Hand-over note after the visit to a regional purchasing office that buys for schools, clinics and town halls by open tender.

They need a compact floor scrubber that drives itself, because evening cleaning staff are hard to find. It wets, scrubs and dries hard floors, and sweeps them dry on other days. With our other customers we plan 4,000 a year. The tender ceiling is 12,000 euros, so it must cost us less than 4,500 to build.

What they ask:
- 400 mm scrubbing width, 15 L of clean water and 15 L of waste, 15 kPa suction, 1.2 m/s.
- Five hours on a charge at the normal setting of 250 W, from a 25.6 V battery.
- It passes a 700 mm gap, turns round in a 1.1 m corridor and parks in a bay 750 mm deep and 800 mm high.
- At most 85 kg without water. Two caretakers lift it over a step, and one pushes it aside.
- It climbs ramps of 8 degrees and stays put there when stopped or without power.
- It stops for people, furniture and stairs, and meets IEC 63327.
- Staff start it at the machine, and take out brushes, squeegee and litter without tools.

It must fit what they own. Brush refills are 66 mm across and 400 mm long with a 12 mm hexagon bore; side brushes have a 12 mm hexagon socket. The machine backs into their docks. Seen from above, nose forward, the charge contacts are 325 mm up, 36 and 70 mm right of the middle; the G1/2 water coupling is 430 mm up, 52 mm left; the drain is 232 mm up, 52 mm right. Some sites have no dock, so filling and draining by hand must work too, even with a flat battery.

Our shop and regular suppliers cover machining, sheet metal, welding, castings, forgings, mouldings in plastic and rubber, hollow plastic goods, extrusions, pressings, springs, coatings, wiring and circuit boards.

# The design

**What the buildings ask of the machine**

I size for the mass limit plus one fill of water, 100 kg, since the water only moves from one tank to the other. On 8 degrees that pulls back with 100 × 9.81 × sin 8° = 137 N. Five hours at 250 W take 1,250 Wh. A 25.6 V, 50 Ah lithium iron phosphate battery gives 1,280 Wh and weighs 13 kg. Lead-acid at 30 Wh/kg would weigh 43 kg and bring a 75 kg machine to 105 kg.

**Where wheels, brushes and squeegee go**

Two driven wheels on one axle and a caster under the nose let it turn on the spot. An axle at mid-length would sweep a smaller circle, but it needs casters at both ends and leaves no room for brushes between wheels and caster. I put it near the rear. The nose corner then sweeps a radius of 469 mm, which fits the corridor.

Between caster wheel and tyres about 220 mm are free. One 400 mm disc brush does not fit. Two small discs would, but they throw no litter into a box. Two counter-rotating rollers, 68 mm apart under a hood 200 mm long, both scrub and sweep.

**Two tanks over a low battery**

Side by side, the tanks would need floor area that the battery takes. The bay is 800 mm high, so I stack them: battery in front and clean tank behind it on the chassis, waste tank on a shelf 384 mm up. Waste then falls by gravity to the 232 mm drain, and a knob turns the valve by hand without power. A capped pipe under the lid fills the clean tank.

At 15 kPa the waste tank's front wall, 394 × 241 mm, bears 1.4 kN. Its walls are 5.5 mm, the clean tank's 4 mm. Held at its edges, the flat front still bends at about 0.47 × 0.015 × 241²/5.5² = 14 MPa. HDPE creeps at that, so this wall needs moulded ribs, whose size has to be worked out. Both tanks are rotationally moulded HDPE, which gives closed, notched shapes from cheap moulds. The blower is a bypass type, so damp air does not cool its motor.

**Brushes that stay level as they wear**

On a single 70 mm arm, 8 mm of travel would tilt the deck by 6.6 degrees and part the roller heights by 7.8 mm. Parallel links keep it level. Their pivots are staggered so that they never come into line. The actuator's pin runs in a 24 mm slot, so the lowered deck floats and lies on its bristles with about 65 N. The actuator gives 300 N.

Each roller needs about 65/2 × 0.8 × 0.033 = 0.86 N m. A 100 W motor at 3,000 rpm gives 0.32 N m; 10 and 40 belt teeth make that 1.27 N m at 750 rpm. The hood is one aluminium extrusion, because ribs, spray-bar seat and litter-box rail all run its full length. Links and hangers are 3 mm stainless steel, as they live in dirty water.

**Drying behind the wheels**

The squeegee is a crescent close behind the tyres. Its blades are over 500 mm wide, about 50 mm beyond the brushes at each end. Weight and a spring press them down with about 55 N. It swings 4 degrees each way; the tyres leave no room for more. Its two large knobs sit in slots open to the rear, so a caught squeegee slips off.

**Climbing, holding, stopping**

The wheels are 140 mm hub motors, 7 N m each: 14 N m / 0.07 m = 200 N. After the ramp's 137 N, 63 N remain. Blade drag (55 × 0.6 = 33 N) and rolling (20 N) take 53 N of that. The brushes turn against each other, so their drags largely cancel; the motors' peak of 16 N m each covers the rest. Geared motors beside separate wheels would add shafts, bearings and cost.

Each hub has a 6 N m spring-applied brake: 12 N m against 137 × 0.07 = 9.6 N m. The stop button opens a contactor that cuts the power of wheels and cleaning drives, and the brakes close. The computer stays on.

**Seeing chair legs and stairs**

A lidar on top would look over beds and benches. I hang it upside down in a slot between base and body, where it scans about 185 mm above the floor. Twelve ultrasonic sensors back it up against glass, and a switch strip lies behind the rubber bumper. At 3 m/s² the machine stops from 1.2 m/s in 1.2²/6 = 0.24 m. Drop sensors that meet the floor 320 mm ahead of the caster would leave only 0.08/1.2 = 0.07 s to react. So the two hang low in the lidar's slot and look out flatter, 400 mm ahead, which leaves 0.16/1.2 = 0.13 s. If reacting takes 0.1 s, 0.28 m remain, and the tyres must brake with 1.2²/(2 × 0.28) = 2.6 m/s². Wet braking tests have yet to show that they do; if not, the sensors must look farther still. Only the driven pair brakes, while load shifts from it to the caster, so the grip needed must be calculated first.

Down 8 degrees the slope takes 1.4 of the 3 m/s². The controller therefore keeps to 0.6 m/s on the ramps that its map marks, and stops there in 0.6²/(2 × 1.6) = 0.11 m.

**Frame and covers at 4,000 a year**

The chassis is a 6 mm steel plate, thick enough to tap. Two 2 mm sides, a shelf, a bulkhead and a crown plate stand on it. A welded tube frame would need jigs and would still need plates for the electronics. These sheets are laser-cut, bent and e-coated, so the cost aim is not loaded with press tools.

The covers are ABS and PC-ABS mouldings, 3 mm thick; the volume carries their moulds. Walls lean with the pull, and edges where the mould halves shut along the pull lean by 3 degrees. Holes across the pull are drilled where a slide would not pay.

**Cables, build and service**

Cables rise through lined slots in front of the battery and beside it. The brush deck's leads bend as it lifts, and the leads of screen and ultrasonic sensors end in sockets on the frame. The suction hose climbs inside the rear wall.

Nose, base covers, lifts and wheels go on the chassis first, then battery, frame sides, clean tank and shelf. The bulkhead slides in from the front with blower and electronics; waste tank, crown plate and covers follow. Rollers and litter box go in last, through a magnetic door on the left. One knob frees the box, one the bearing plate, and the rollers slide off.

**Check against the brief**

- Gap of 700 mm: met, 600 mm over the squeegee's guide rollers.
- Turning in 1.1 m: met, 940 mm.
- Parking bay: met, 637 mm long with the squeegee's wheels, 695 mm high over the stop button.
- Mass: met, 75 kg. The larger battery, taller tanks and other changes must stay within the 10 kg left.
- Scrubbing width and brush fit: met, 400 mm on 12 mm hexagons. The side brush hub has the same hexagon, 49 to 62 mm above the floor; the buyer must still tell us the height and diameter of their side brushes.
- Tanks of 15 L: missed. They hold about 14.7 and 17 L to the brim, but 13.4 and 12.5 L at their level sensors. Battery, blower and electronics in front of them took the room. Both must grow taller, for which the bay leaves 105 mm.
- Speed: met, 164 rpm on 140 mm wheels gives 1.2 m/s on the level.
- Five hours: to be tested when new, missed once the battery ages. 1,280/250 = 5.1 h leaves 2% and holds only for a new battery that is run flat. The battery must grow by its loss with age; each 10 Ah adds 2.6 kg. At full power I expect about 2.3 h. The 0.5 L/min pump can empty the tank in 27 minutes, so long shifts need refills.
- Suction: the blower is rated at 15 kPa; pickup at the blades is to be tested.
- Ramps: torque and brakes suffice; grip is to be tested, drying at the top is missed. At the top of a ramp the floor falls up to 186 × tan 8° = 26 mm below the blades, which follow 10 mm, so a wet strip stays there. Someone may slip on it, so the blades must follow at least 26 mm, with a lever that clears the chassis at that travel and a longer actuator.
- Stopping and IEC 63327: missed in reverse, where no sensor looks straight back; forward to be tested, also downhill. Ultrasonic and drop sensors must look back too; where they fit among contacts, couplings and squeegee has to be worked out. The controller allows 0.2 m/s in reverse, which softens a bump but does not prevent it.
- Lifting: to be tested, about 370 N a person at front grip and rear handle.
- Pushing aside: missed without motor power, met only while the wheel drive has it, against about 20 N of rolling drag with the tools lifted. Without motor power the brakes hold, which the ramp demands. They need a release held at the handle, so that one person can push and the brakes close again when it is let go. How it opens them has to be worked out, as a flat battery cannot feed them.
- Docks, and filling and draining by hand: met in position and layout; docking is to be tested, also that the added rear sensors let it reach the dock yet stop it for a person in between.
- Starting at the machine: met, by a 10.1 inch touchscreen.
- Removal without tools: met. Changing the blades themselves takes a hexagon key.
- Cost: not costed; piece prices and assembly time have to be added up against the 4,500 euros. Laser-cut frame, rotationally moulded tanks and hub motors serve it.

The litter box holds only about 0.7 L to its sill, the price of a drawer between rollers and wheels. We have to ask the buyer how often staff can empty it; if too seldom, it must grow.

The model that follows has none of these changes yet. All hold up its release:

- Safety: rear ultrasonic and drop sensors, squeegee travel.
- Brief: taller tanks, larger battery, brake release.
- Strength: ribs on the waste tank.

design.py (build123d, millimetres) builds the pieces and their assembly, and ends with product, the parts list, where each made piece names the folder of its shop programs. Its other words: bodies: what moves as one, the first standing still; joins: how the copies of a body hold; joints: a tree, each at 0 in the pose drawn; stops: copies that meet at the end of a range; loops: pins that close a linkage; couples: gears, screws, belts and cables; rolls: how it runs on the floor; springs: their two ends; cables: drawn only; order: each copy with the way it comes from, and how far; show: about six seconds of the product at work; along: threaded on before the wire is fixed; slings: cloth or cord fast to two bodies; carries: the load of its use; yearly: how many are made in a year; spec: the ratings, loads, sizes and flows of such a product; drives: what moves each axis. Part 1 of 5:

FILE: design.py
"""Compact autonomous floor scrubber, set up for wet work. The nose points to -y; the origin is on the floor under the drive axle."""
import math
from functools import cache

from build123d import *


# ---- Upper body. A side of a plan is (x, y, heading of its outward normal, radius); the corners join the sides.
WALL, TAPER, DRAFT = 3, 4.4, 1
FOOT_Z, SEAM_Z, RIM_Z, TOP_Z, TIP_Z = 215, 636, 637.5, 667, 152
BODY_SIDES = [(0, -351, -90, 900), (255, 10, 0, 3500), (0, 189, 90, 700), (-255, 10, 180, 3500)]
BODY_CORNERS = [108, 180, 180, 108]
SHELL_EDGE = [(-420, FOOT_Z), (-128, FOOT_Z, 14), (-66, TIP_Z, 14), (2, TIP_Z), (2, 200), (-158, 476, 30), (-72, SEAM_Z), (-420, SEAM_Z)]
PANEL_PROUD, PANEL_GAP, PANEL_END_X, BAND_Z, BAND_Y = 8, 0.3, 95, 620, 82
PANEL_EDGE = [(18, TIP_Z + 2, 55), (260, TIP_Z + 2), (260, BAND_Z), (BAND_Y + 2, BAND_Z, 14), (BAND_Y - 16, SEAM_Z, 22), (-102, SEAM_Z, 42), (-191, 476, 62)]
RIM_R, RIM_WIDTH, LID_Y, HANDLE_Y, SEAM = 25, 40, -45, 61, 1.2
SHUT_OFF, COVER_END = 3, HANDLE_Y - 1  # lean of an edge along which the mould's halves shut; the top cover's rear end, at the rim's foot
STOP_AT, SKY_AT, SKY_D, PLUG_AT, PLUG = (0, -74), (0, -155), 62, (32, 651), 12
PLUG_PIP = (3, 209)  # a pip on the rim plug's back takes the gate: across, and x at its end
SKY_SPIGOT, SKY_RING = (20, 8), 1.5  # the window is pushed in on an O-ring, and lifts out over two screws
SKY_GLAND, LEAD_IN = (22.4, 3.3), (1.2, 20)  # across and deep; length and angle of the lead-ins for the O-ring, after ISO 3601-2

# ---- Screen and its brow
GLASS_TOP, GLASS_LEAN, GLASS_T = (0, -307, 659), 26.5, 2.5
GLASS = [(-124, -178, 30), (124, -178, 30), (141, 0, 26), (-141, 0, 26)]
BEZEL, BROW_FLARE, BROW_BLEND, SEAT_AT, SEAT_LEAN = 7, 4, 8, (0, -307, SEAM_Z), 20.5
LCD = (229.5, 149, 8, -85)  # width, height, depth and place on the glass of a standard 10.1 inch 1280 x 800 module
BEZEL_SCREWS = [(-125, -62), (125, -62), (-92, -148), (92, -148)]
GRIP_W, GRIP_Z = 160, 471

# ---- Windows and sensors
TALL_Z, TALL_W, TALL_H, TRIM = 328, 54, 164, 3.5
GATE_FLAT = 0.5  # a flat at one end of each window and trim leaves room for the gate's stub
MICROPHONE = (0, TALL_Z - TALL_H / 2 - 5)
NOSE_AT, NOSE_LEAN, NOSE_W, NOSE_H = (0, -379, 140), 35, 100, 34
SONAR_Z, SONAR_D, SONAR_PITCH, PLATE_T = 251, 21, 30, 1.5
SONAR_BOSS = (SONAR_D + 3, 9.5)  # across, and how far it reaches behind the plate's face
PLATE, FLAP = (88, 50, 14), (72, 50, 12)
PLATE_SPOTS = {"front": (152, -333), "side": (245, -216), "rear": (250, 66), "flap": (250, -126)}
LIDAR_Y, LIDAR_Z = -316, 250

# ---- Base
DECK_Z, SKIRT_Z, NECK_Z = 172, 40, 222
BASE_SIDES = [(-50, -410, -90, 1500), (253.4, -80, 0, 8000), (0, 189, 90, 700), (-253.4, -60, 180, 8000), (-271, -280, 173, 2500)]
BASE_CORNERS = [135, 180, 180, -700, 72]
DECK_SIDES = [(-20, -356, -90, 1100), (256, -140, 0, 5000), (0, 215, 90, 900), (-258, -140, 180, 5000)]
DECK_CORNERS = [140, 100, 100, 118]
SLOPE_SIDES = [(-60, -441, -90, 1800), (304, -140, 0, 5000), (0, 260, 90, 900), (-330, -140, 180, 5000)]
SLOPE_CORNERS, SLOPE_Z, DECK_BLEND, SHOULDER_BLEND = [172, 100, 100, 110], 93, 8, 6
ARCH = [(-42, 20), (220, 20), (220, 134), (110, 131, 300), (-35, 107, 38)]
NECK = [(-238, -282, 120), (238, -282, 120), (238, 100), (-238, 100)]
DOOR_Y, DOOR_Z, PULL_AT, PULL = (-276, -54), 128, (-79, 103), 36
BUMPER_Z, BUMPER_PROUD, BUMPER_ENDS = (42, 80), 6, (-228, -282)
BASE_OPENING = [(-134, -277, 6), (134, -277, 6), (176, -255, 6), (176, -238, 6), (203, -238, 6), (228, -190, 6), (228, 58, 6), (202, 58, 6), (202, 163, 93), (24, 163, 6), (24, 184, 6)]
BASE_OPENING += [(-x, y, r) for x, y, r in BASE_OPENING[:1:-1]]
BUMPER_LEAD = (-116, 53)
BASE_SCREWS = [(s * x, y) for x, y in ((186, -247), (234, -10), (216, 71)) for s in (1, -1)]
BASE_SLOT = (5.8, 4.8)  # ISO 273 coarse for M4, and longer across the robot for the mouldings' shrinkage
BASE_SEAM_Y, BASE_GAP = 2, 1

# ---- Chassis and frame
CHASSIS_Z, CHASSIS_T, SHEET, PLATE_3, NOSE_T = DECK_Z - WALL, 6, 2, 3, 5
CLINCH = {3: (4.2, 6.3, 1.5), 4: (5.4, 7.9, 2), 5: (6.4, 8.7, 2)}  # hole, body and height of a self-clinching nut
NUT_3, NUT_4, NUT_5 = (CLINCH[d][0] for d in (3, 4, 5))
UNDER_Z = CHASSIS_Z - CHASSIS_T
CHASSIS = [(-240, -320, 115), (240, -320, 115), (240, 165, 160), (26, 165, 4), (26, 138, 12), (-26, 138, 12), (-26, 165, 4), (-240, 165, 160)]
FRAME_X, FRAME_Y, SHELF_Z, BULKHEAD_Z, BULKHEAD_Y, CROWN_Z = 205, (-190, 55), 384, 404, -292, 630
FRAME_FEET = [(217, y) for y in (-150, -55, 40)]
SHELF_BOLTS, BULKHEAD_BOLTS, CROWN_BOLTS = [(-60, 399), (40, 399)], [(-175, 387), (-118, 387)], [(-165, 613), (-80, 613), (0, 613)]
SHELL_TABS, PANEL_TABS, COVER_EARS, COVER_WELLS = [(s * 176, -242) for s in (1, -1)], [(s * 195, 24) for s in (1, -1)], [(s * 184, 71) for s in (1, -1)], [(s * 22, SKY_AT[1]) for s in (1, -1)]
BAND_TABS = [(s * 132, 122) for s in (1, -1)]
SHELL_PEGS, PANEL_PEGS, PEG_D, PEG_GROMMET = [(s * 140, 300) for s in (1, -1)], [(20, 215), (-50, 440)], 12, 15
STOP_POSTS = [(s * 24, -60) for s in (1, -1)]
SHELF_REAR_Y, CROWN_REAR_Y = 168, 148
CROWN_FRONT_Y, CROWN_WAYS = -272, [(-106, -126), (96, -165)]
GRIP_BOLTS, GRIP_TIP = [(s * 45, z) for s in (1, -1) for z in (364, 388)], (-347, GRIP_Z + 4)
REAR_SCREWS = [(s * x, y, z) for x, y, z in ((82, SHELF_REAR_Y, 368), (40, CROWN_REAR_Y, 608)) for s in (1, -1)]
FILL_AT, FILL_Y, DRAIN_AT, DRAIN_KNOB = (52, 430), 164, (-52, 232), (-52, 278)
CONTACT_Y, CONTACTS, CONTACT_LEADS = 182.5, [(-70, 325), (-36, 325)], 225  # above the drain and aside from the filling port; the way their leads leave

# ---- Running gear
WHEEL_D, TYRE_W, HUB_X, BRACKET_T, SHAFT_D, SHAFT_FLATS = 140, 44, 177, 6, 16, 14
SHAFT_L = 27
WHEEL_BOLTS = [(x, y) for x in (134, 151) for y in (-26, 26)]
CASTER_Y, CASTER_D, CASTER_TRAIL, CARRIER_Z, CARRIER_X = -346, 65, 20, 84, 135
CASTER_BOLTS = [(x, CASTER_Y + y) for x in (-36, 36) for y in (-18, 18)]
CARRIER_BOLTS = [(s * 150, y) for s in (1, -1) for y in (-305, -291)]
SMALL_WHEEL_D, SILL_ROLLERS, SILL_Z = 30, [(s * 90, -348) for s in (1, -1)], 33
LAMP_Y, LAMP, LAMP_SCREWS, LAMP_Z = -388, (190, 14), [(-82, 0), (82, 0)], CARRIER_Z - 5
SIDE_BRUSH_AT, SIDE_BRUSH_Z, SIDE_BRUSH_BOLTS = (-212, -332), 70, [(-298, 104), (-298, 124)]
DROP_AT, DROP_LEG, DROP_TILT, DROP_SPLAY = (95, 290), 47, 30, 22  # the beams pass under the shell's edge and meet the floor 400 ahead of the caster, which stops in 240 from full speed
DROP_BOLTS, DROP_HOLES = [(-9, 0), (9, 0)], [(-10, 0), (10, 0)]

# ---- Lifts: two parallelograms of bent yokes
LINK, LINK_DROP, DECK_DROP, LIFT, LUG_X, YOKE_WEB, PIVOT_D = 70, 14, 28, 30, 60, 19, 6.2
SLOT_FOOT, DECK_SLOT, SQUEEGEE_SLOT, SLOT_LEAN, ROD_THROAT = 16, 24, 40, 8, 49  # the tools float by these slots
PIVOT_PLAY, PIVOT_SHOULDER, SWING_SHOULDER = 0.7, 6, 4.3  # play on each side of a yoke, for the press brake's scatter
SPRING, SPRING_HOOK = (1.6, 13, 80, 150, 227), (-27, -81)  # wire, across, coils, free and fitted length; its hole in the lift lever
DECK_PIVOTS, SQUEEGEE_PIVOTS = [(-275, 126), (-175, 150)], [(25, 130), (25, 90)]  # staggered, so that no two links come into line
DECK_ANGLE, LINK_ANGLE = (math.degrees(math.asin(drop / LINK)) for drop in (DECK_DROP, LINK_DROP))
DECK_PINS, SQUEEGEE_PINS = ([(y + math.sqrt(LINK ** 2 - drop ** 2), z - drop) for y, z in pivots] for pivots, drop in ((DECK_PIVOTS, DECK_DROP), (SQUEEGEE_PIVOTS, LINK_DROP)))
DECK_HANGER_BOLTS, SQUEEGEE_HANGER_BOLTS = [(x, y) for x in (-40, 40) for y in (-250, -175)], [(x, y) for x in (-44, 44) for y in (4, 32)]
LUG_H, LUG_SCREWS, LEVER_ARM, DECK_LUG_Y, GANTRY_Z = 20, [(23, -7), (23, 7)], 72, -88, 356
LEVER_ROOT, LEVER_KEY_D = 108, 11
GANTRY_X, GANTRY_Y = 39, (-104, -28)
GANTRY_BOLTS = [(s * 52, y) for s in (1, -1) for y in (-92, -40)]

# ---- Brush deck
ROLLER_D, ROLLER_L, ROLLERS_Y, HEX, JOURNAL = 66, 400, (-240, -172), 12, 8
ROLLER_Z, HOOD_X, HOOD_Y, HOOD_Z = ROLLER_D / 2, 202, (-280, -80), 84
END_X = HOOD_X + PLATE_3
HOOD_RIBS, HOOD_PORT_Z, DECK_LOW = (-254, -206, -124, -95), 77, 12
HOOD_PORTS, BOX_KNOB = [(-273, HOOD_PORT_Z), (HOOD_RIBS[3], HOOD_PORT_Z)], (HOOD_RIBS[3], HOOD_PORT_Z)
IDLER_PINS, IDLER_KNOB = [(HOOD_RIBS[0], HOOD_PORT_Z), (HOOD_RIBS[2], HOOD_PORT_Z)], (HOOD_RIBS[1], HOOD_PORT_Z)
SADDLE_BOLTS = [(x, y) for x in (-40, 40) for y in HOOD_RIBS[1:3]]
BELT_PITCH, MOTOR_TEETH, ROLLER_TEETH, BELT_SPAN, BELT_W, BELT_X = 3, 10, 40, 73.6, 15, 224
GRUB_Z, MOTOR_SHAFT = BELT_W / 2 + 5.5, 30  # a pulley's set screw, from the middle of the belt; the motor's shaft, from its face
MOTOR_Z, MOTOR_HOLES, HOLDER_HOLES = ROLLER_Z + BELT_SPAN, [(-15.5, -15.5), (15.5, 15.5), (-15.5, 15.5), (15.5, -15.5)], [(-18.5, 0), (18.5, 0)]
BELT_SET, END_PLAY, FLAT = 1, 0.6, 0.5  # the motors slide this far each way; play of a roller shaft; depth of the flats under the set screws
SPRAY_AT, SPRAY_SEAT, BOX_Y, BOX_Z, BOX_SILL, BOX_TAB, BOX_DRAINS = (-271, 62), 8.2, (-137, -90), (DECK_LOW, 68), 57, 28, 13
GUARD_SCREWS = [(-206, 48), (-206, 108)]
KEEPER_X, KEEPER_SCREWS, MAGNETS = 244, [(228, -205), (228, -135)], [(-215, 116), (-125, 116)]

# ---- Squeegee: a crescent between two arcs, each (y in the middle, radius)
BLADE_FRONT, BLADE_REAR, SQUEEGEE_X, SQUEEGEE_Z, BLADE_X, BLADE_T = (140, 531), (186, 460), 290, (17, 52), 260, 3
GUIDE_AT, GUIDE_D, GUIDE_Z = (277, 77), 46, (57, 73)
SUPPORTS = [(s * x, y) for x, y in ((259, 44), (62, 203)) for s in (1, -1)]
KNOBS = [(s * x, y) for x, y in ((110, 151), (230, 106)) for s in (1, -1)]
CLAMP_SCREWS = [(s * 28, 166) for s in (1, -1)]  # keep the blades wedged when the squeegee is off
BLADE_WINDOWS, BLADE_WINDOW = [s * x for s in (1, -1) for x in (105, 170, 235)], (11, 10, 26)  # square windows in the rear wall: width, height, place
SWING_Y, SWING, SWING_GUIDE, SPIGOT_Y, BLADE_FOLD = 108, 4, 38, 163, 2  # the tyres leave no room for more swing

# ---- Water and air
TANK_X, TANK_WALL, WASTE_WALL, TANK_FRONT = 197, 4, 5.5, -95  # the waste tank bears the blower's 15 kPa
CLEAN_TANK = [(-TANK_X, TANK_FRONT, 20), (-63, TANK_FRONT, 14), (-63, -24, 9), (63, -24, 9), (63, TANK_FRONT, 14), (TANK_X, TANK_FRONT, 20), (TANK_X, 160, 90), (92, 160, 14), (92, 112, 14), (-92, 112, 14), (-92, 160, 14), (-TANK_X, 160, 90)]
WASTE_REAR, WASTE_TOP, MOUTH_Y, MOUTH_D, MOUTH_Z, PORT_Z = 112, 625, 36, 100, 646, 596
CLEAN_TOP, TANK_PADS, LID_PADS = 377, [(s * 160, -20) for s in (1, -1)], [(0, MOUTH_Y + s * 26) for s in (1, -1)]  # foam takes up the 1% by which a tank's size scatters
FILLER_AT, FILLER_D, FILLER_WALL, FILLER_Z, FILLER_SEAL, FILLER_GROMMET, OVERFLOW_Z, OVERFLOW_OUT = (105, 78), 40, 2.4, (CLEAN_TOP - 9, 652), 48, 43, 560, (34, 124)
WASTE_TANK = [(-TANK_X, TANK_FRONT, 20), (TANK_X, TANK_FRONT, 20), (TANK_X, 118, 56), (129, 118, 11), (129, 54, 23), (81, 54, 23), (81, WASTE_REAR, 11),  # a notch for the filler pipe
              (-25, WASTE_REAR, 3), (-25, 155, 14), (-65, 155, 14), (-65, WASTE_REAR, 3), (-102, WASTE_REAR, 6), (-102, 130, 11), (-TANK_X, 130, 81)]  # and a spout over the drain valve
SPIGOT_D, HOSE_D, HOSE_TOP_Y, WASTE_OUT, CLEAN_IN, CLEAN_OUT = 32, 38, 139, (-45, 134), (52, 215), (-95, 80)
BLOWER_Y, BLOWER_Z, BLOWER_TOP, EXHAUST = -170, BULKHEAD_Z + 15, 562, (-42, 532)
EXHAUST_D, EXHAUST_TOP, EXHAUST_OUT = 36, (191, -236), (191, -211, 150)
BLOWER_FEET = [(56 * math.cos(math.radians(a)), 56 * math.sin(math.radians(a))) for a in (30, 150, 270)]
PUMP_AT, VALVE_AT, DRAIN_SCREWS, LEVEL_SENSORS = (-95, -10), (95, -10), [(-58, 128), (-34, 128)], [(-120, 200), (120, 356), (-120, 560)]  # clean empty, clean full, waste full
SENSOR_HOLE, BASKET_KEY = 16, (0, -MOUTH_D / 2 - 0.4)

# ---- Handle and lid
HANDLE_TUBES, TUBE_D, TUBE_Z, HANDLE_LIFT, GUIDE_L = [(s * 78, 130) for s in (1, -1)], 16, (CHASSIS_Z, 660), 190, 44
GRIP_PIN_Z = RIM_Z + 9
HINGE_AT, HINGE_Z = (-28, 659), 652
HINGE_FIXED, HINGE_MOVING = [(194, -44), (194, -12)], [(156, -8), (172, -8)]

# ---- Electrics
BATTERY, BATTERY_Y = (300, 156, 226), -187
BATTERY_BOLTS = [(s * 162, BATTERY_Y + y) for s in (1, -1) for y in (-45, 45)]
BOARD, BOARD_AT, BOARD_Z, BOARD_T = (94, 160), (-117, -188), BULKHEAD_Z + 8, 1.6
BOARD_HOLES = [(x, y) for x in (-42, 42) for y in (-75, 0, 75)]
PLUGS = {"battery": (-26, 68), "contactor": (-26, 54), "blower": (-26, 39), "sweep": (-26, 24), "scrub": (-26, 9), "computer": (26, 68), "deck": (-40, -14), "squeegee": (-40, -28), "brush": (-40, -42),
         "coil": (-36, -61), "pump": (-22, -61), "feed": (-8, -61), "drain": (6, -61), "lamp": (20, -61), "stop": (-28, -73), "bumper": (-14, -73), "drop": (2, -73), "level": (20, -73),
         "drive": (41, -14), "left sonar": (41, -31), "right sonar": (41, -48)}
SOCKETS_X, SOCKETS_Y, COMPUTER_H, DRIVE_SOCKETS_Y = -20, [-50 + 20 * k for k in range(6)], 46, 14
FAN, FAN_AT, FAN_HOLES = (40, 28), (179, -168), [(-16, -16), (16, 16)]
SONAR_SOCKET, SCREEN_SOCKET, HARNESS_SOCKET = (14, 285), (53, -215), (30, 18, 12)
FRONT_WAY_Y, SIDE_WAY_Y, REAR_WAY_Y, LAMP_LEAD, DRAIN_LEAD, ACTUATOR_LEAD_Z = -273, -112, -104.5, (-64, LAMP_Y), (-60, 148), 289
BIG_GROMMET, SMALL_GROMMET = 22, 10  # their holes
BULKHEAD_WAYS, CAMERA_WAY, FRAME_WAY = [(0, FRONT_WAY_Y), (-180, -126), (172, -116)], (70, 320), (-160, 310)
NOSE_WAYS = [(BUMPER_LEAD[0], -366), LAMP_LEAD]
COMPUTER_AT, COMPUTER_HOLES = (111, -185), [(x, y) for x in (-35, 35) for y in (-74, 74)]
DRIVE_AT, DRIVE_HOLES = (-144, 530), [(y, z) for y in (-34, 34) for z in (-62, 62)]
CONTACTOR_AT, FUSE_AT, CHARGE_GUARD_AT, EAR_HOLES = (-150, 560), (-150, 490), (-150, 352), [(-27, 0), (27, 0)]
SWITCH_AT, CAMERA_HOLES, TALL_CAMERA_Z, NOSE_CAMERA = (-126, SONAR_Z), [(-22.5, 0), (22.5, 0)], 352, (-339, 142)
LIDAR_HOLES, SKY_HOLES = [(-17, -8), (17, -8), (0, 8)], [(0, -20), (0, 20)]


# ======================================================================================== Outlines and blanks
CUT, KEEP = Mode.SUBTRACT, Mode.INTERSECT
BOTH = (1, -1)


def tan(degrees):
    return math.tan(math.radians(degrees))


def level(z):
    """Sketch plane (x, y) that looks up."""
    return Plane.XY.offset(z)


def across(x):
    """Sketch plane (y, z) that looks along +x."""
    return Plane.YZ.offset(x)


def facing(y):
    """Sketch plane (x, z) that looks forward, along -y."""
    return Plane.XZ.offset(-y)


def leaning(at, lean):
    """Sketch plane that looks forward and leans back."""
    return Plane(at, x_dir=(1, 0, 0), z_dir=(0, -1, tan(lean)))


def shifted(spots, by):
    return [(u + by[0], v + by[1]) for u, v in spots]


def box(u0, u1, v0, v1, r=0):
    return [(u0, v0, r), (u1, v0, r), (u1, v1, r), (u0, v1, r)]


def pad(w, h, r=0, at=(0, 0)):
    return box(at[0] - w / 2, at[0] + w / 2, at[1] - h / 2, at[1] + h / 2, r)


def stadium(w, h, at=(0, 0)):
    return pad(w, h, min(w, h) / 2, at)


def hexagon(flats):
    return [(flats / math.sqrt(3) * math.cos(k * math.pi / 3), flats / math.sqrt(3) * math.sin(k * math.pi / 3)) for k in range(6)]


def polygon_runs(corners, grow=0):
    """Lines and arcs (start, end, centre, sweep) of a polygon (u, v, corner radius), offset outward by grow."""
    points = [Vector(c[0], c[1]) for c in corners]
    if sum(a.cross(b).Z for a, b in zip(points, points[1:] + points[:1])) < 0:
        return polygon_runs(corners[::-1], grow)
    arcs = []
    for k, p in enumerate(points):
        a, b = (p - points[k - 1]).normalized(), (points[(k + 1) % len(points)] - p).normalized()
        turn = math.atan2(a.cross(b).Z, a.dot(b))
        out_a, out_b = Vector(a.Y, -a.X), Vector(b.Y, -b.X)
        p += (out_a + out_b) * (grow / (1 + out_a.dot(out_b)))
        r = corners[k][2] if len(corners[k]) > 2 else 0
        r = math.copysign(r, turn) + grow if r else 0
        reach = r * math.tan(turn / 2)
        arcs.append((p - a * reach, p + b * reach, p - a * reach - out_a * r, math.degrees(turn)))
    runs = [run for arc, after in zip(arcs, arcs[1:] + arcs[:1]) for run in (arc, (arc[1], after[0], None, 0))]
    return [run for run in runs if (run[1] - run[0]).length > 1e-6]


def plan_runs(sides, corners, grow=0):
    """The same for a plan of crowned sides that are joined by tangent corner arcs."""
    circles = [(Vector(x, y) - Vector(r, 0).rotate(Axis.Z, heading), r) for x, y, heading, r in sides]
    joins = []
    for (c1, r1), (c2, r2), r in zip(circles, circles[1:] + circles[:1], corners):
        span, way = (c2 - c1).length, (c2 - c1).normalized()
        along = (span ** 2 + (r1 - r) ** 2 - (r2 - r) ** 2) / (2 * span)
        centre = c1 + way * along + Vector(-way.Y, way.X) * math.copysign(math.sqrt((r1 - r) ** 2 - along ** 2), r)
        joins.append((centre, r, (centre - c1).normalized(), (centre - c2).normalized()))
    arcs = [arc for circle, before, join in zip(circles, joins[-1:] + joins, joins) for arc in ((*circle, before[3], join[2]), join)]
    return [(c + a * (r + grow), c + b * (r + grow), c, math.degrees(math.atan2(a.cross(b).Z, a.dot(b)))) for c, r, a, b in arcs]


def rim(runs, z=0):
    up = Vector(0, 0, z)
    return Wire([Edge.make_three_point_arc(a + up, c + (a - c).rotate(Axis.Z, sweep / 2) + up, b + up) if sweep else Edge.make_line(a + up, b + up) for a, b, c, sweep in runs])


def shape(plane, corners, grow=0):
    """A polygon with rounded corners, as a face on the plane."""
    return plane.from_local_coords(Face(rim(polygon_runs(corners, grow))))


def discs(plane, spots, d):
    return [plane.from_local_coords(Face(Wire.make_circle(d / 2, Plane((u, v, 0))))) for u, v in spots]


def frustum(low, z0, high, z1):
    """The solid between two offsets of one outline: planes and cones only."""
    faces = [Face(rim(low, z0)), Face(rim(high, z1))]
    for (a, b, centre, sweep), (p, q, _, _) in zip(low, high):
        a, b, p, q = a + (0, 0, z0), b + (0, 0, z0), p + (0, 0, z1), q + (0, 0, z1)
        faces.append(Face.revolve(Edge.make_line(a, p), abs(sweep), Axis(centre, (0, 0, sweep))) if sweep else Face(Wire.make_polygon([a, b, q, p])))
    return Solid(Shell(faces))


def drafted(plane, corners, depth, draft=DRAFT, grow=0):
    """A polygon drawn depth along the plane's normal, narrowing by the draft angle as it goes."""
    return plane.from_local_coords(frustum(polygon_runs(corners, grow), 0, polygon_runs(corners, grow - abs(depth) * tan(draft)), depth))


def pin(plane, spot, d, depth, draft=DRAFT):
    """A round boss or core pin, d across on the plane, that narrows as it goes."""
    way = Plane(plane.from_local_coords((*spot, 0)), z_dir=plane.z_dir * math.copysign(1, depth))
    return Solid.make_cone(d / 2, d / 2 - abs(depth) * tan(draft), abs(depth), way) if draft else Solid.make_cylinder(d / 2, abs(depth), way)


def strip(plane, path, t):
    """Section of sheet t thick, on the left of the path, bent with an inside radius of t."""
    points = [Vector(*p) for p in path]
    ways = [(b - a).normalized() for a, b in zip(points, points[1:])]
    near, far = [], []
    for p, a, b in zip(points, ways[:1] + ways, ways + ways[-1:]):
        left_a, left_b, turn = Vector(-a.Y, a.X), Vector(-b.Y, b.X), a.cross(b).Z
        q = p + (left_a + left_b) * (t / (1 + left_a.dot(left_b)))
        radii = (0, 0) if abs(turn) < 1e-9 else (2 * t, t) if turn > 0 else (t, 2 * t)
        near.append((p.X, p.Y, radii[0]))
        far.append((q.X, q.Y, radii[1]))
    return shape(plane, near + far[::-1])


def half_section(corners):
    """Corners (radius, z) of a round piece, to be revolved about z."""
    return shape(Plane.XZ, corners)


def behind(plane, offset=0):
    return Solid.make_box(1600, 1600, 900, plane.offset(offset - 900).shift_origin(plane.from_local_coords((-800, -800, offset - 900))))


def creases(solid):
    """The edges at which two faces meet at an angle."""
    normals = {edge: [face.normal_at(edge @ 0.5) for face in solid.faces() if edge in face.edges()] for edge in solid.edges()}
    return [edge for edge, pair in normals.items() if pair[0].get_angle(pair[-1]) > 20]


# ======================================================================================== The skin's master surfaces
def body_plan(z, grow=0):
    return plan_runs(BODY_SIDES, BODY_CORNERS, grow - (z - FOOT_Z) * tan(TAPER))


@cache
def body(grow=0, z0=120, z1=690):
    return frustum(body_plan(z0, grow), z0, body_plan(z1, grow), z1)


def body_plane(x, y, z, grow=0):
    """The plane that touches the body nearest to x, y at height z."""
    edge = min(rim(body_plan(z, grow), z).edges(), key=lambda e: e.distance_to((x, y, z)))
    out = (Vector(x, y, z) - edge.arc_center).normalized()
    return Plane(edge.arc_center + out * edge.radius, x_dir=(-out.Y, out.X, 0), z_dir=out + (0, 0, tan(TAPER)))


GLASS_PLANE, SEAT = leaning(GLASS_TOP, GLASS_LEAN), leaning(SEAT_AT, SEAT_LEAN)
TALL_PLANE, NOSE_PLANE = body_plane(0, -400, TALL_Z).offset(-1.8), leaning(NOSE_AT, NOSE_LEAN)


def patch_grow(kind):
    return PANEL_PROUD if kind == "rear" else 0


def patch_plane(kind, side):
    x, y = PLATE_SPOTS[kind]
    return body_plane(side * x, y, SONAR_Z, patch_grow(kind))


def patch_seat(kind, side):
    """The shallow recess that takes a sensor plate or a service flap, sunk along the axis on which its steel leaves."""
    plane, grow = patch_plane(kind, side), patch_grow(kind)
    w, h, r = FLAP if kind == "flap" else PLATE
    way = facing(plane.origin.Y) if kind == "front" else across(plane.origin.X)
    seen = way.to_local_coords((drafted(plane.offset(-14), pad(w - 0.6, h - 0.6, r), 20) & body(grow)) - body(grow - PLATE_T)).bounding_box()
    outline = box(seen.min.X, seen.max.X, seen.min.Y, seen.max.Y, r - (1.5 if kind in ("front", "rear") else 0.5))
    return drafted(way.offset(seen.min.Z - 2), outline, seen.size.Z + 4, 0, 0.25) - body(grow - PLATE_T)


def brow(grow=0, ahead=0):
    """The pod that carries the screen, from the face of the glass back into the body."""
    return drafted(GLASS_PLANE.offset(ahead), GLASS, -135 - ahead, -BROW_FLARE, BEZEL + grow - ahead * tan(BROW_FLARE))


def grip_pocket(grow=0):
    pocket = (drafted(facing(-400), box(-GRIP_W / 2, GRIP_W / 2, 420, GRIP_Z, 8), -90, 3, 3 + grow) - body(1 - grow)).solid()
    return pocket.fillet(WALL / 2 + grow, [e for e in creases(pocket) if e.center().Y > -390])


@cache
def shell_form(grow=0):
    """Body and brow blended into one solid; with grow = -WALL, the room inside."""
    with BuildPart() as form:
        add(body(grow, 100 + grow, 760 - grow))
        add(brow(grow, 70))
        fillet(form.edges().filter_by(lambda e: e.geom_type not in (GeomType.LINE, GeomType.CIRCLE)), BROW_BLEND - grow)
        add(grip_pocket(-grow), mode=CUT)
        add(behind(SEAT, grow), mode=KEEP)
    return form.part.solid()


def base_plan(z, grow=0):
    return plan_runs(BASE_SIDES, BASE_CORNERS, grow + (DECK_Z - z) * tan(1.2))


@cache
def base_wall(grow=0, z0=0, z1=190):
    return frustum(base_plan(z0, grow), z0, base_plan(z1, grow), z1)


@cache
def base_form(grow=0):
    """Upright skirt, sloping shoulder and flat deck; with grow = -WALL, the room inside."""
    with BuildPart() as form:
        add(Solid.make_loft([rim(plan_runs(SLOPE_SIDES, SLOPE_CORNERS, grow / 2), SLOPE_Z + grow), rim(plan_runs(DECK_SIDES, DECK_CORNERS, grow / 2), DECK_Z + grow)], True))
        fillet(form.edges().group_by(Axis.Z)[-1], DECK_BLEND + grow)
        add(base_wall(grow), mode=KEEP)
        add(base_wall(grow, grow, SLOPE_Z + 5))
        skirt = [e for f in form.faces() if abs(f.normal_at().Z) < 0.06 for e in f.edges()]
        fillet([e for e in skirt if skirt.count(e) == 1 and e.center().Z > SLOPE_Z], SHOULDER_BLEND + grow)
    return form.part.solid()


NOSE_MOUTH = (NOSE_W + 1.5, 31, (0, NOSE_AT[2] + 1))


def nose_pocket(grow=0):
    return drafted(facing(-355), stadium(*NOSE_MOUTH), 60, -DRAFT if grow == 0 else 0, grow) - behind(NOSE_PLANE, -grow)


def screw_tab(at, heading, seat, spread, t=2.4):
    """A tab on the crown plate: flat under the screw as far as seat, then thickening toward the wall that carries it."""
    with BuildPart() as tab:
        extrude(shape(facing(0), [(-7, 0), (seat, 0), (100, -1.2), (100, t + 1.2), (seat, t), (-7, t)]), 80, both=True)
        extrude(shape(Plane.XY, [(-7, -8, 4), (100, -8 - spread), (100, 8 + spread), (-7, 8, 4)]), 5, both=True, mode=KEEP)
    return Location((*at, CROWN_Z), (0, 0, heading)) * tab.part


def door_opening(grow=0):
    return drafted(across(235), box(*DOOR_Y, -30, DOOR_Z, 8), 40, 0, grow)


@cache
def crown_form(grow=0):
    """The rounded top, of which cover and handle are cut."""
    with BuildPart() as form:
        add(body(grow + 0.5, RIM_Z + 2 * grow, TOP_Z + grow))
        fillet(form.edges().group_by(Axis.Z)[-1], RIM_R + grow)
    return form.part.solid()


def inside_rim(grow, z0, z1, draft=DRAFT):
    """What the rim encloses, narrowing upward."""
    return frustum(body_plan(RIM_Z, grow - RIM_WIDTH + (TOP_Z - z0) * tan(draft)), z0, body_plan(RIM_Z, grow - RIM_WIDTH + (TOP_Z - z1) * tan(draft)), z1)


def panel_form(side, grow=0):
    """A side panel as a solid with its rounded edge; with grow = -WALL, the room inside."""
    with BuildPart() as form:
        extrude(shape(across(PANEL_END_X - 20), PANEL_EDGE, grow), 220)
        add(body(PANEL_PROUD + grow), mode=KEEP)
        skin = [e for f in form.faces().filter_by(GeomType.CONE) for e in f.edges()]
        fillet([e for e in skin if skin.count(e) == 1 and e.center().X > PANEL_END_X - 19], 7 + grow)
        if side < 0:
            mirror(about=Plane.YZ, mode=Mode.REPLACE)
    return form.part.solid()


def sonar_window(plane):
    """Clearance in a shell for a pair of sensors, drawn along the axis on which its steel leaves."""
    at = plane.origin
    way = facing(at.Y - 15) if abs(plane.z_dir.Y) > 0.7 else across(at.X + math.copysign(15, at.X))
    spot = way.to_local_coords(at - plane.z_dir * 3)
    return drafted(way, stadium(SONAR_PITCH + 33, 31, (spot.X, spot.Y)), -math.copysign(34, way.z_dir.dot(plane.z_dir)))


# ======================================================================================== Shells and covers
def shell_front_cuts():
    """Openings and seats of the front shell that look forward."""
    screen = drafted(facing(-400), [(-112, 506, 12), (112, 506, 12), (119, 680), (-119, 680)], -125)
    tall = [drafted(TALL_PLANE, stadium(TALL_W, TALL_H), 6, -8, 0.2), drafted(facing(-360), stadium(TALL_W - 16, TALL_H - 16, (0, TALL_Z)), -40)]
    return [screen, *tall, *(cut for s in BOTH for cut in (patch_seat("front", s), sonar_window(patch_plane("front", s))))]


def shell_side_cuts(side):
    service = drafted(across(side * 265), pad(FLAP[0] - 12, FLAP[1] - 12, 7, (PLATE_SPOTS["flap"][1], SONAR_Z)), -side * 28, 0.5)
    return [patch_seat("side", side), sonar_window(patch_plane("side", side)), patch_seat("flap", side), service]


def shell_room():
    """Rounded where the brow's walls meet its seat."""
    room = shell_form(-WALL)
    return room.fillet(WALL / 2, room.faces().filter_by(SEAT).sort_by(SortBy.AREA)[-1].edges())


def make_front_shell(drilled=True):
    with BuildPart() as shell:
        add(shell_form())
        add(shell_room(), mode=CUT)
        extrude(shape(across(0), SHELL_EDGE), 300, both=True, mode=KEEP)
        for spot in SHELL_TABS:  # tabs for the top screws and pegs that locate the foot
            add(screw_tab(spot, -90, 8.5, 30) & body(-WALL / 2))
        for spot in SHELL_PEGS:
            add(pin(facing(BULKHEAD_Y + 7), spot, PEG_D - 0.4, 60, -0.6) & body(-WALL / 2))
            add(pin(facing(BULKHEAD_Y + 7), spot, PEG_D - 4, 60, 0.6) & body(-WALL), mode=CUT)
        for cut in shell_front_cuts() + shell_side_cuts(1) + shell_side_cuts(-1):
            add(cut, mode=CUT)
        if drilled:
            extrude(discs(level(CROWN_Z), SHELL_TABS, 4.5), 3, mode=CUT)
            extrude(discs(facing(-352), [MICROPHONE], 4), -12, mode=CUT)
            extrude(discs(SEAT, BEZEL_SCREWS, 3.8), -WALL - 0.5, mode=CUT)
    return shell.part


def make_side_panel(side, drilled=True):
    with BuildPart() as panel:
        add(panel_form(side))
        add(panel_form(side, -WALL), mode=CUT)
        add(body(PANEL_GAP), mode=CUT)
        split(bisect_by=across(side * PANEL_END_X), keep=Keep.TOP if side > 0 else Keep.BOTTOM)
        add(screw_tab(PANEL_TABS[side < 0], 90 - 90 * side, 8.5, 30) & body(PANEL_PROUD - 2))  # screw tab and locating pegs
        for spot in PANEL_PEGS:
            add(pin(across(side * (FRAME_X - 4)), spot, PEG_D - 0.4, side * 75, -0.6) & body(PANEL_PROUD - WALL / 2))
            add(pin(across(side * (FRAME_X - 4)), spot, PEG_D - 4, side * 75, 0.6) & body(PANEL_PROUD - WALL), mode=CUT)
        for cut in [patch_seat("rear", side), sonar_window(patch_plane("rear", side))]:
            add(cut, mode=CUT)
        if drilled:
            extrude(discs(level(CROWN_Z), PANEL_TABS, 4.5), 3, mode=CUT)
    return panel.part


def make_left_panel():
    return make_side_panel(1)


def make_right_panel():
    return make_side_panel(-1)


def rear_pockets(grow=0):
    """Screw wells, contact seats and the filling port of the rear cover; with grow, the walls round them."""
    wells = [pin(facing(y + SHEET - grow), (x, z), 9.5 + 2 * grow, -40, -DRAFT) for x, y, z in REAR_SCREWS]
    seats = [pin(facing(CONTACT_Y - grow), spot, 19 + 2 * grow, -20, -3) for spot in CONTACTS]
    port = drafted(facing(FILL_Y - grow), pad(38, 46, 9, FILL_AT), -30, -18, grow)
    return [*wells, *seats, port.fillet(SHEET / 2 + grow, port.edges().group_by(Axis.Y)[0])]


def rear_field():
    return drafted(facing(150), [(-84, 166, 10), (84, 166, 10), (84, 545, 45), (-84, 545, 45)], -70, -DRAFT) - body(PANEL_PROUD - 0.8)


def rear_holes():
    screws = [pin(facing(y + 3), (x, z), 4.6, 4) for x, y, z in REAR_SCREWS]
    return [*screws, *(pin(facing(CONTACT_Y + 1), spot, 8.4, 4) for spot in CONTACTS), pin(facing(FILL_Y + 1), FILL_AT, 21.4, 4), pin(facing(210), DRAIN_AT, 52, 25), pin(facing(200), DRAIN_KNOB, 28, 20)]


def make_rear_cover():
    with BuildPart() as cover:
        add(body(PANEL_PROUD))
        add(body(PANEL_PROUD - WALL), mode=CUT)
        add(drafted(facing(150), box(0.5 - PANEL_END_X, PANEL_END_X - 0.5, TIP_Z + 2, BAND_Z - 0.5), -70, 0), mode=KEEP)
        for boss in rear_pockets(SHEET):
            add(boss & body(PANEL_PROUD - WALL / 2))
        fillet([e for e in creases(cover.solid()) if e.is_interior and e.center().Y < CONTACT_Y - SHEET], WALL / 2)  # the roots of the deep pockets
        for cut in [*rear_pockets(), rear_field(), *rear_holes()]:
            add(cut, mode=CUT)
    return cover.part


def band_room(grow=0):
    """The room over the band's tabs."""
    return frustum(body_plan(SEAM_Z, grow - 2.7), CROWN_Z + SHEET - grow, body_plan(SEAM_Z, grow - 2.5), TOP_Z)


def band_tab(x, y):
    return drafted(level(CROWN_Z), pad(16, 50, 6, (x, y + 17)), SEAM_Z + 0.5 - CROWN_Z, -SHUT_OFF)


def make_light_band():
    """The lit strip under the handle."""
    with BuildPart() as band:
        add(body(0, BAND_Z + 0.5, SEAM_Z + 0.5))
        add(body(-2.2), mode=CUT)
        add(behind(facing(BAND_Y + 3)), mode=KEEP)
        for x, y in BAND_TABS:
            add((band_tab(x, y) & body(-1)) - band_room())
        extrude(discs(level(CROWN_Z), BAND_TABS, 4.5), SHEET, mode=CUT)
    return band.part


def make_band_lamp():
    """A strip of lamps stuck inside the band."""
    with BuildPart() as lamp:
        add(body(-2.2, BAND_Z + 1.5, BAND_Z + 7.5))
        add(body(-4.2), mode=CUT)
        extrude(shape(level(BAND_Z), box(-110, 110, 100, 200)), 10, mode=KEEP)
    return lamp.part


def sky_socket():
    """The O-ring's gland with its lead-in, the bore for the window's spigot, and a notch to lift the window by."""
    (d, depth), (wide, deep), (lead, angle) = SKY_SPIGOT, SKY_GLAND, LEAD_IN
    r, mouth = wide / 2, wide / 2 + lead * tan(angle)
    gland = Solid.revolve(half_section([(0, 0.5), (mouth + 1, 0.5), (mouth + 1, 0), (mouth, 0, 0.3), (r, -lead, 0.5), (r, -deep), (0, -deep)]), 360, Axis.Z)
    return [Pos(*SKY_AT, TOP_Z - 1.5) * gland, pin(level(TOP_Z - 1.5), SKY_AT, d + 0.4, -depth), drafted(level(TOP_Z), pad(8, 6, 2, (SKY_AT[0], SKY_AT[1] + SKY_D / 2)), -1.5)]


def cover_top_cuts():
    """What the steel above the top cover forms: the camera's seat with its two screw wells, the stop button's hole and the seam inside the rim."""
    wells = [pin(level(CROWN_Z + SHEET), spot, 8.6, 40, -DRAFT) for spot in COVER_WELLS] + [pin(level(CROWN_Z + 3), spot, 4.6, -4) for spot in COVER_WELLS]
    seam = inside_rim(SEAM, TOP_Z - 1, TOP_Z + 1, -5) - inside_rim(-SEAM, TOP_Z - 1.3, TOP_Z + 2, 5)
    return [*wells, pin(level(TOP_Z - 1.5), SKY_AT, SKY_D + 0.3, 3, -DRAFT), *sky_socket(), pin(level(TOP_Z + 1), STOP_AT, 22.4, -6), seam]


def lid_opening():
    return inside_rim(0, CROWN_Z - 10, TOP_Z + 5) & behind(facing(LID_Y - 1))


def bezel_notch():
    return drafted(facing(-295.5), box(-147, 147, 590, TOP_Z + 3, 35), 50, 0)


def plug_hole(side):
    return drafted(across(side * 230), pad(PLUG, PLUG, 2, PLUG_AT), -side * 22, 0.5, 0.3)


def make_top_cover():
    end, ear_top = COVER_END, CROWN_Z + SHEET
    with BuildPart() as cover:
        add(crown_form())
        split(bisect_by=leaning((0, end, RIM_Z), -SHUT_OFF))
        add(crown_form(-WALL) - behind(leaning((0, end - 2.8, RIM_Z), -SHUT_OFF)), mode=CUT)
        for x, y in COVER_EARS:  # ears, wells and hinge bosses
            ear = [(end - 2.8, CROWN_Z), (y + 8, CROWN_Z), (y + 8, ear_top), (end + (RIM_Z - ear_top) * tan(SHUT_OFF), ear_top), (end, RIM_Z), (end - 2.8, RIM_Z)]
            extrude(shape(across(x), ear), 8, both=True)
        add(lid_opening() - Solid.make_box(600, 300, 20, Plane((-300, -100, RIM_Z - 20))), mode=CUT)
        add(bezel_notch(), mode=CUT)
        add(pin(level(TOP_Z - 2), SKY_AT, SKY_SPIGOT[0] + 6, 1 - SKY_SPIGOT[1]))
        for spot in COVER_WELLS:
            add(pin(level(CROWN_Z), spot, 12.4, TOP_Z - CROWN_Z - 2, -DRAFT))
        for spot in [(s * x, y) for x, y in HINGE_FIXED for s in BOTH]:
            add(pin(level(HINGE_Z), spot, 7, TOP_Z - HINGE_Z - 2, -DRAFT))
            add(pin(level(HINGE_Z), spot, 2.7, TOP_Z - HINGE_Z - 3.5, 0.5), mode=CUT)
        for spot in STOP_POSTS:  # take a blow on the stop button to the crown plate
            add(pin(level(CROWN_Z), spot, 9.6, TOP_Z - CROWN_Z - 2, -0.6))
            add(pin(level(CROWN_Z), spot, 6.6, TOP_Z - CROWN_Z - WALL, 0.6), mode=CUT)
        extrude(discs(level(CROWN_Z), COVER_EARS, 4.5), SHEET, mode=CUT)
        for cut in [*cover_top_cuts(), plug_hole(1), plug_hole(-1)]:
            add(cut, mode=CUT)
    return cover.part


def make_rim_plug(side):
    with BuildPart() as plug:
        add(drafted(across(side * 230), pad(PLUG, PLUG, 2, PLUG_AT), -side * 22, 0.5, 0.25))
        add(crown_form(-0.4), mode=KEEP)
        add(crown_form(-WALL), mode=CUT)
        d, x = PLUG_PIP
        add(pin(across(side * x), PLUG_AT, d, side * 7, -DRAFT))
    return plug.part


def make_left_rim_plug():
    return make_rim_plug(1)


def make_right_rim_plug():
    return make_rim_plug(-1)


def make_lid():
    with BuildPart() as lid:
        add(inside_rim(-SEAM, TOP_Z - WALL, TOP_Z))
        split(bisect_by=facing(LID_Y + 1), keep=Keep.BOTTOM)
        for s in BOTH:  # ribs and hinge bosses
            add(drafted(level(TOP_Z - WALL), box(s * 100 - 0.9, s * 100 + 0.9, -20, 95), -7))
            for x, y in HINGE_MOVING:
                add(pin(level(HINGE_Z), (s * x, y), 7, TOP_Z - HINGE_Z - 2, -DRAFT))
                add(pin(level(HINGE_Z), (s * x, y), 2.7, TOP_Z - HINGE_Z - 3, 0.5), mode=CUT)
        add(drafted(level(TOP_Z + 1), stadium(70, 36, (0, 114)), -6), mode=CUT)  # finger notch
    return lid.part


def grip_room():
    room = (crown_form(-WALL) - inside_rim(WALL - 0.4, RIM_Z - 20, TOP_Z, -DRAFT) & behind(leaning((0, HANDLE_Y + 4, TOP_Z), DRAFT))).solid()
    return room.fillet(WALL / 2, [e for e in creases(room) if e.bounding_box().max.Z > RIM_Z])


def make_handle_grip(drilled=True):
    with BuildPart() as grip:
        add(crown_form())
        add(inside_rim(0, RIM_Z - 1, TOP_Z + 1, -DRAFT), mode=CUT)
        add(behind(leaning((0, HANDLE_Y + 1.8, TOP_Z), DRAFT)), mode=KEEP)
        add(grip_room(), mode=CUT)
        for spot in HANDLE_TUBES:  # sockets for the tubes
            add(pin(level(RIM_Z), spot, TUBE_D + 4.8, 27.2, -0.5) & crown_form(-1.2))
        fillet([e for e in creases(grip.solid()) if e.is_interior], WALL / 3)
        for spot in HANDLE_TUBES:
            add(pin(level(RIM_Z), spot, TUBE_D + 0.7, TUBE_Z[1] - RIM_Z, 0.55), mode=CUT)
            relief = pin(level(TUBE_Z[1]), spot, TUBE_D - 3, 3)
            add(relief.fillet(WALL / 3, relief.edges().group_by(Axis.Z)[-1]), mode=CUT)
        if drilled:
            extrude(discs(facing(100), [(x, GRIP_PIN_Z) for x, y in HANDLE_TUBES], 3), -43, mode=CUT)
    return grip.part


def in_seat(solid):
    return SEAT.to_local_coords(solid)


BEZEL_FACE = Plane(SEAT.location.inverse() * GLASS_PLANE.location)


def bezel_front_cuts():
    w, h, _, v = LCD
    return [drafted(BEZEL_FACE.offset(-GLASS_T), GLASS, 6, -8, 0.3), drafted(BEZEL_FACE, pad(w, h, 3, (0, v)), -8, 8, 2)]


def bezel_room():
    room = in_seat(brow(-2.6) & behind(GLASS_PLANE, -GLASS_T - 2.4)).solid()
    return room.fillet(1.3, room.faces().sort_by(Axis.Z)[-1].edges())


def make_bezel():
    """Drawn on the brow's seat."""
    with BuildPart() as bezel:
        add(in_seat(brow()))
        fillet(bezel.faces().sort_by(Axis.Z)[-1].edges(), 2.5)
        split(bisect_by=Plane.XY)
        add(bezel_room(), mode=CUT)
        for spot in BEZEL_SCREWS:
            add(pin(Plane.XY, spot, 7, 25, -DRAFT) & behind(BEZEL_FACE, -GLASS_T - 1))
            add(pin(Plane.XY, spot, 3, 25, 0.5) & behind(BEZEL_FACE, -GLASS_T - 1.8), mode=CUT)
        for cut in bezel_front_cuts():
            add(cut, mode=CUT)
    return bezel.part


def make_screen():
    """Cover glass with the touch display bonded behind it."""
    w, h, depth, v = LCD
    with BuildPart() as screen:
        extrude(shape(Plane.XY, GLASS), -GLASS_T)
        extrude(shape(level(-GLASS_T), pad(w, h, 2, (0, v))), -depth)
    return screen.part


def make_patch(kind, side):
    """A sensor plate or a service flap, drawn on the plane that touches the body at its middle."""
    plane, grow = patch_plane(kind, side), patch_grow(kind)
    w, h, r = FLAP if kind == "flap" else PLATE
    with BuildPart() as patch:
        add(drafted(level(-14), pad(w - 0.6, h - 0.6, r), 20))
        add(plane.to_local_coords(body(grow)), mode=KEEP)
        add(plane.to_local_coords(body(grow - PLATE_T)), mode=CUT)
        if kind == "flap":
            barbs = drafted(level(-WALL - 0.45), pad(w - 11.2, 20, 1.5), -3, 16)  # soft, and catch 0.5 behind the wall
            add(drafted(level(-7), pad(w - 12.6, h - 12.6, 6.7), 6.3, -0.5) + barbs - drafted(level(-8), pad(w - 15.4, h - 15.4, 5.3), 9, 0.5))
            add(pin(level(2), (0, -h / 2 - 7), 20, -5), mode=CUT)
        else:
            boss, reach = SONAR_BOSS
            for s in BOTH:
                add(pin(level(-reach), (s * SONAR_PITCH / 2, 0), boss, reach + 1, -DRAFT) & plane.to_local_coords(body(grow - PLATE_T / 2)))
            fillet([e for e in patch.edges() if e.geom_type == GeomType.BSPLINE and math.hypot(abs(e.center().X) - SONAR_PITCH / 2, e.center().Y) < SONAR_D / 2 + 2], PLATE_T / 2)
            for s in BOTH:
                add(pin(level(-reach), (s * SONAR_PITCH / 2, 0), SONAR_D + 0.25, 12, 0.55), mode=CUT)
            add(drafted(level(2), pad(10, 3, 1, (0, -h / 2)), -6), mode=CUT)
    return patch.part


def make_front_plate_left():
    return make_patch("front", 1)


def make_front_plate_right():
    return make_patch("front", -1)


def make_side_plate_left():
    return make_patch("side", 1)


def make_side_plate_right():
    return make_patch("side", -1)


def make_rear_plate_left():
    return make_patch("rear", 1)


def make_rear_plate_right():
    return make_patch("rear", -1)


def make_service_flap():
    return make_patch("flap", 1)

def make_sonar():
    with BuildPart() as sonar:
        revolve(half_section([(0, -0.4), (7, -0.4), (7, -1.4), (8.3, -1.4), (8.3, 0), (SONAR_D / 2, 0, 0.8), (SONAR_D / 2, -15), (4, -15), (4, -19), (0, -19)]), Axis.Z)
    return sonar.part


def inside_gate_flat(w, h):
    """The flat is at the foot of an upright window or trim, and at the +x end of a lying one."""
    return drafted(Plane.XY, box(-w, w, GATE_FLAT - h / 2, h) if h > w else box(-w, w / 2 - GATE_FLAT, -h, h), 4, 3)


def make_trim(w, h, width):
    with BuildPart() as trim:
        add(drafted(Plane.XY, stadium(w, h), 3.4, 3))
        add(drafted(level(-1), stadium(w, h), 6, -3, -width), mode=CUT)
        fillet(trim.edges().group_by(Axis.Z)[-1], 1.2)
        add(inside_gate_flat(w, h), mode=KEEP)
    return trim.part


def make_window(w, h, t=2):
    with BuildPart() as window:
        add(drafted(Plane.XY, stadium(w, h), t, 3))
        add(inside_gate_flat(w, h), mode=KEEP)
    return window.part


def make_tall_trim():
    return make_trim(TALL_W, TALL_H, TRIM)


def make_tall_window():
    return make_window(TALL_W - 2 * TRIM - 0.2, TALL_H - 2 * TRIM - 0.2)


def make_nose_trim():
    with BuildPart() as trim:
        add(make_trim(NOSE_W, NOSE_H, TRIM))
        add(drafted(Plane.XY, stadium(NOSE_W - 4, NOSE_H - 4), 1.6, 0))
        add(drafted(level(-1), stadium(NOSE_W - 15, NOSE_H - 14), 4, -3), mode=CUT)
    return trim.part


def make_nose_window():
    return make_window(NOSE_W - 15.2, NOSE_H - 14.2)


def make_sky_window():
    (d, depth), (lead, angle), t = SKY_SPIGOT, LEAD_IN, 1.5
    r, taper = d / 2, depth * tan(0.55)
    spigot = [(r - t, 0, t / 2), (r - t + taper, -depth), (r - taper - lead * tan(angle), -depth, 0.3), (r - taper, lead - depth, 0.5), (r, 0, t / 2)]
    with BuildPart() as window:
        revolve(half_section([(0, 0), *spigot, (SKY_D / 2, 0), (SKY_D / 2 - t * tan(3), t), (0, t)]), Axis.Z)
    return window.part


def neck(grow=0):
    """The wall behind the lidar; it thins toward its top edge."""
    return drafted(level(DECK_Z), NECK, NECK_Z - DECK_Z - grow, -0.6 if grow else 0.6, grow)


def neck_wall():
    """The neck with its rounded roots, as it stands on the deck."""
    with BuildPart() as wall:
        add(neck() - neck(-WALL))
        extrude(shape(level(DECK_Z), NECK, 2 * WALL), -WALL)
        fillet([e for e in wall.edges() if abs(e.center().Z - DECK_Z) < 1e-3 and e.distance_to(neck()) < WALL], WALL / 2)
        split(bisect_by=level(DECK_Z))
        add(drafted(across(-260), [(-300, 160), (-20, 160), (-62, 230), (-300, 230)], 520, 0), mode=KEEP)
    return wall.part


def lead_notch():
    """Lets the bumper switch's lead through the skirt."""
    x, top = BUMPER_LEAD[0], BUMPER_LEAD[1] + 4
    return drafted(facing(-395), [(x - 5, SKIRT_Z - 1), (x + 5, SKIRT_Z - 1), (x + 3.5, top, 3), (x - 3.5, top, 3)], 25, 0)


def nose_cuts():
    return [nose_pocket(), drafted(facing(-385), stadium(NOSE_W - 19, 14, (0, NOSE_AT[2])), -18)]


@cache
def base_skin():
    with BuildPart() as cover:
        add(base_form())
        add(base_form(-WALL) - nose_pocket(WALL), mode=CUT)
        split(bisect_by=level(SKIRT_Z))
        add(neck_wall())
        extrude(shape(across(0), ARCH), 300, both=True, mode=CUT)
        add(door_opening(), mode=CUT)
        add(lead_notch(), mode=CUT)
        add(drafted(level(CHASSIS_Z - 1), BASE_OPENING, WALL + 2, 0), mode=CUT)
        extrude([shape(level(CHASSIS_Z), stadium(*BASE_SLOT, spot)) for spot in BASE_SCREWS], WALL, mode=CUT)
        for cut in nose_cuts():
            add(cut, mode=CUT)
    return cover.part


BASE_SEAM = leaning((0, BASE_SEAM_Y, DECK_Z), -SHUT_OFF)


def make_base_cover():
    with BuildPart() as cover:
        add(base_skin())
        split(bisect_by=BASE_SEAM)
    return cover.part


def make_rear_skirt():
    with BuildPart() as skirt:
        add(base_skin())
        split(bisect_by=BASE_SEAM.offset(-BASE_GAP), keep=Keep.BOTTOM)
    return skirt.part


def bumper_span(grow=0):
    """The bumper's reach along each side, with round ends."""
    low, high = BUMPER_Z
    ends = [drafted(across(0), box(-450, y, low - 1, high + 1, 12), s * 300, 0, grow) for s, y in zip((-1, 1), BUMPER_ENDS)]
    return ends[0] + ends[1]


def short_of_bumper_ends(by):
    return drafted(level(0), [(-300, -450), (300, -450), (300, BUMPER_ENDS[1] - by), (-300, BUMPER_ENDS[0] - by)], 100, 0)


def make_bumper():
    """A rubber hood, bonded along its top, that hangs over the switch strip."""
    low, high = BUMPER_Z
    with BuildPart() as bumper:
        add(base_wall(BUMPER_PROUD, low, high - 8))
        add(frustum(base_plan(high - 8, BUMPER_PROUD), high - 8, base_plan(high, 1.2), high))
        add(bumper_span(), mode=KEEP)
        add(base_wall(), mode=CUT)
        add(base_wall(WALL, low - 1, high - 13) & short_of_bumper_ends(15), mode=CUT)
    return bumper.part


def make_bumper_switch():
    low, high = BUMPER_Z
    with BuildPart() as switch:
        add(base_wall(2.6, low + 6, high - 16))
        add(base_wall(), mode=CUT)
        add(short_of_bumper_ends(20), mode=KEEP)
    return switch.part


def make_door():
    with BuildPart() as door:
        add(door_opening(-0.8))
        add(base_wall(), mode=KEEP)
        add(base_wall(-WALL), mode=CUT)
        split(bisect_by=level(SKIRT_Z))
        for spot in MAGNETS:
            add(pin(across(KEEPER_X + 0.3), spot, 14, 20, -DRAFT) & base_wall(-WALL / 2))
            add(pin(across(KEEPER_X), spot, 10.1, 3, 0), mode=CUT)
            add(pin(across(KEEPER_X + 3), spot, 8, 20) & base_wall(-WALL), mode=CUT)
        extrude(shape(across(245), pad(PULL - 3.9, PULL - 3.9, 2, PULL_AT)), 20, mode=CUT)
    return door.part
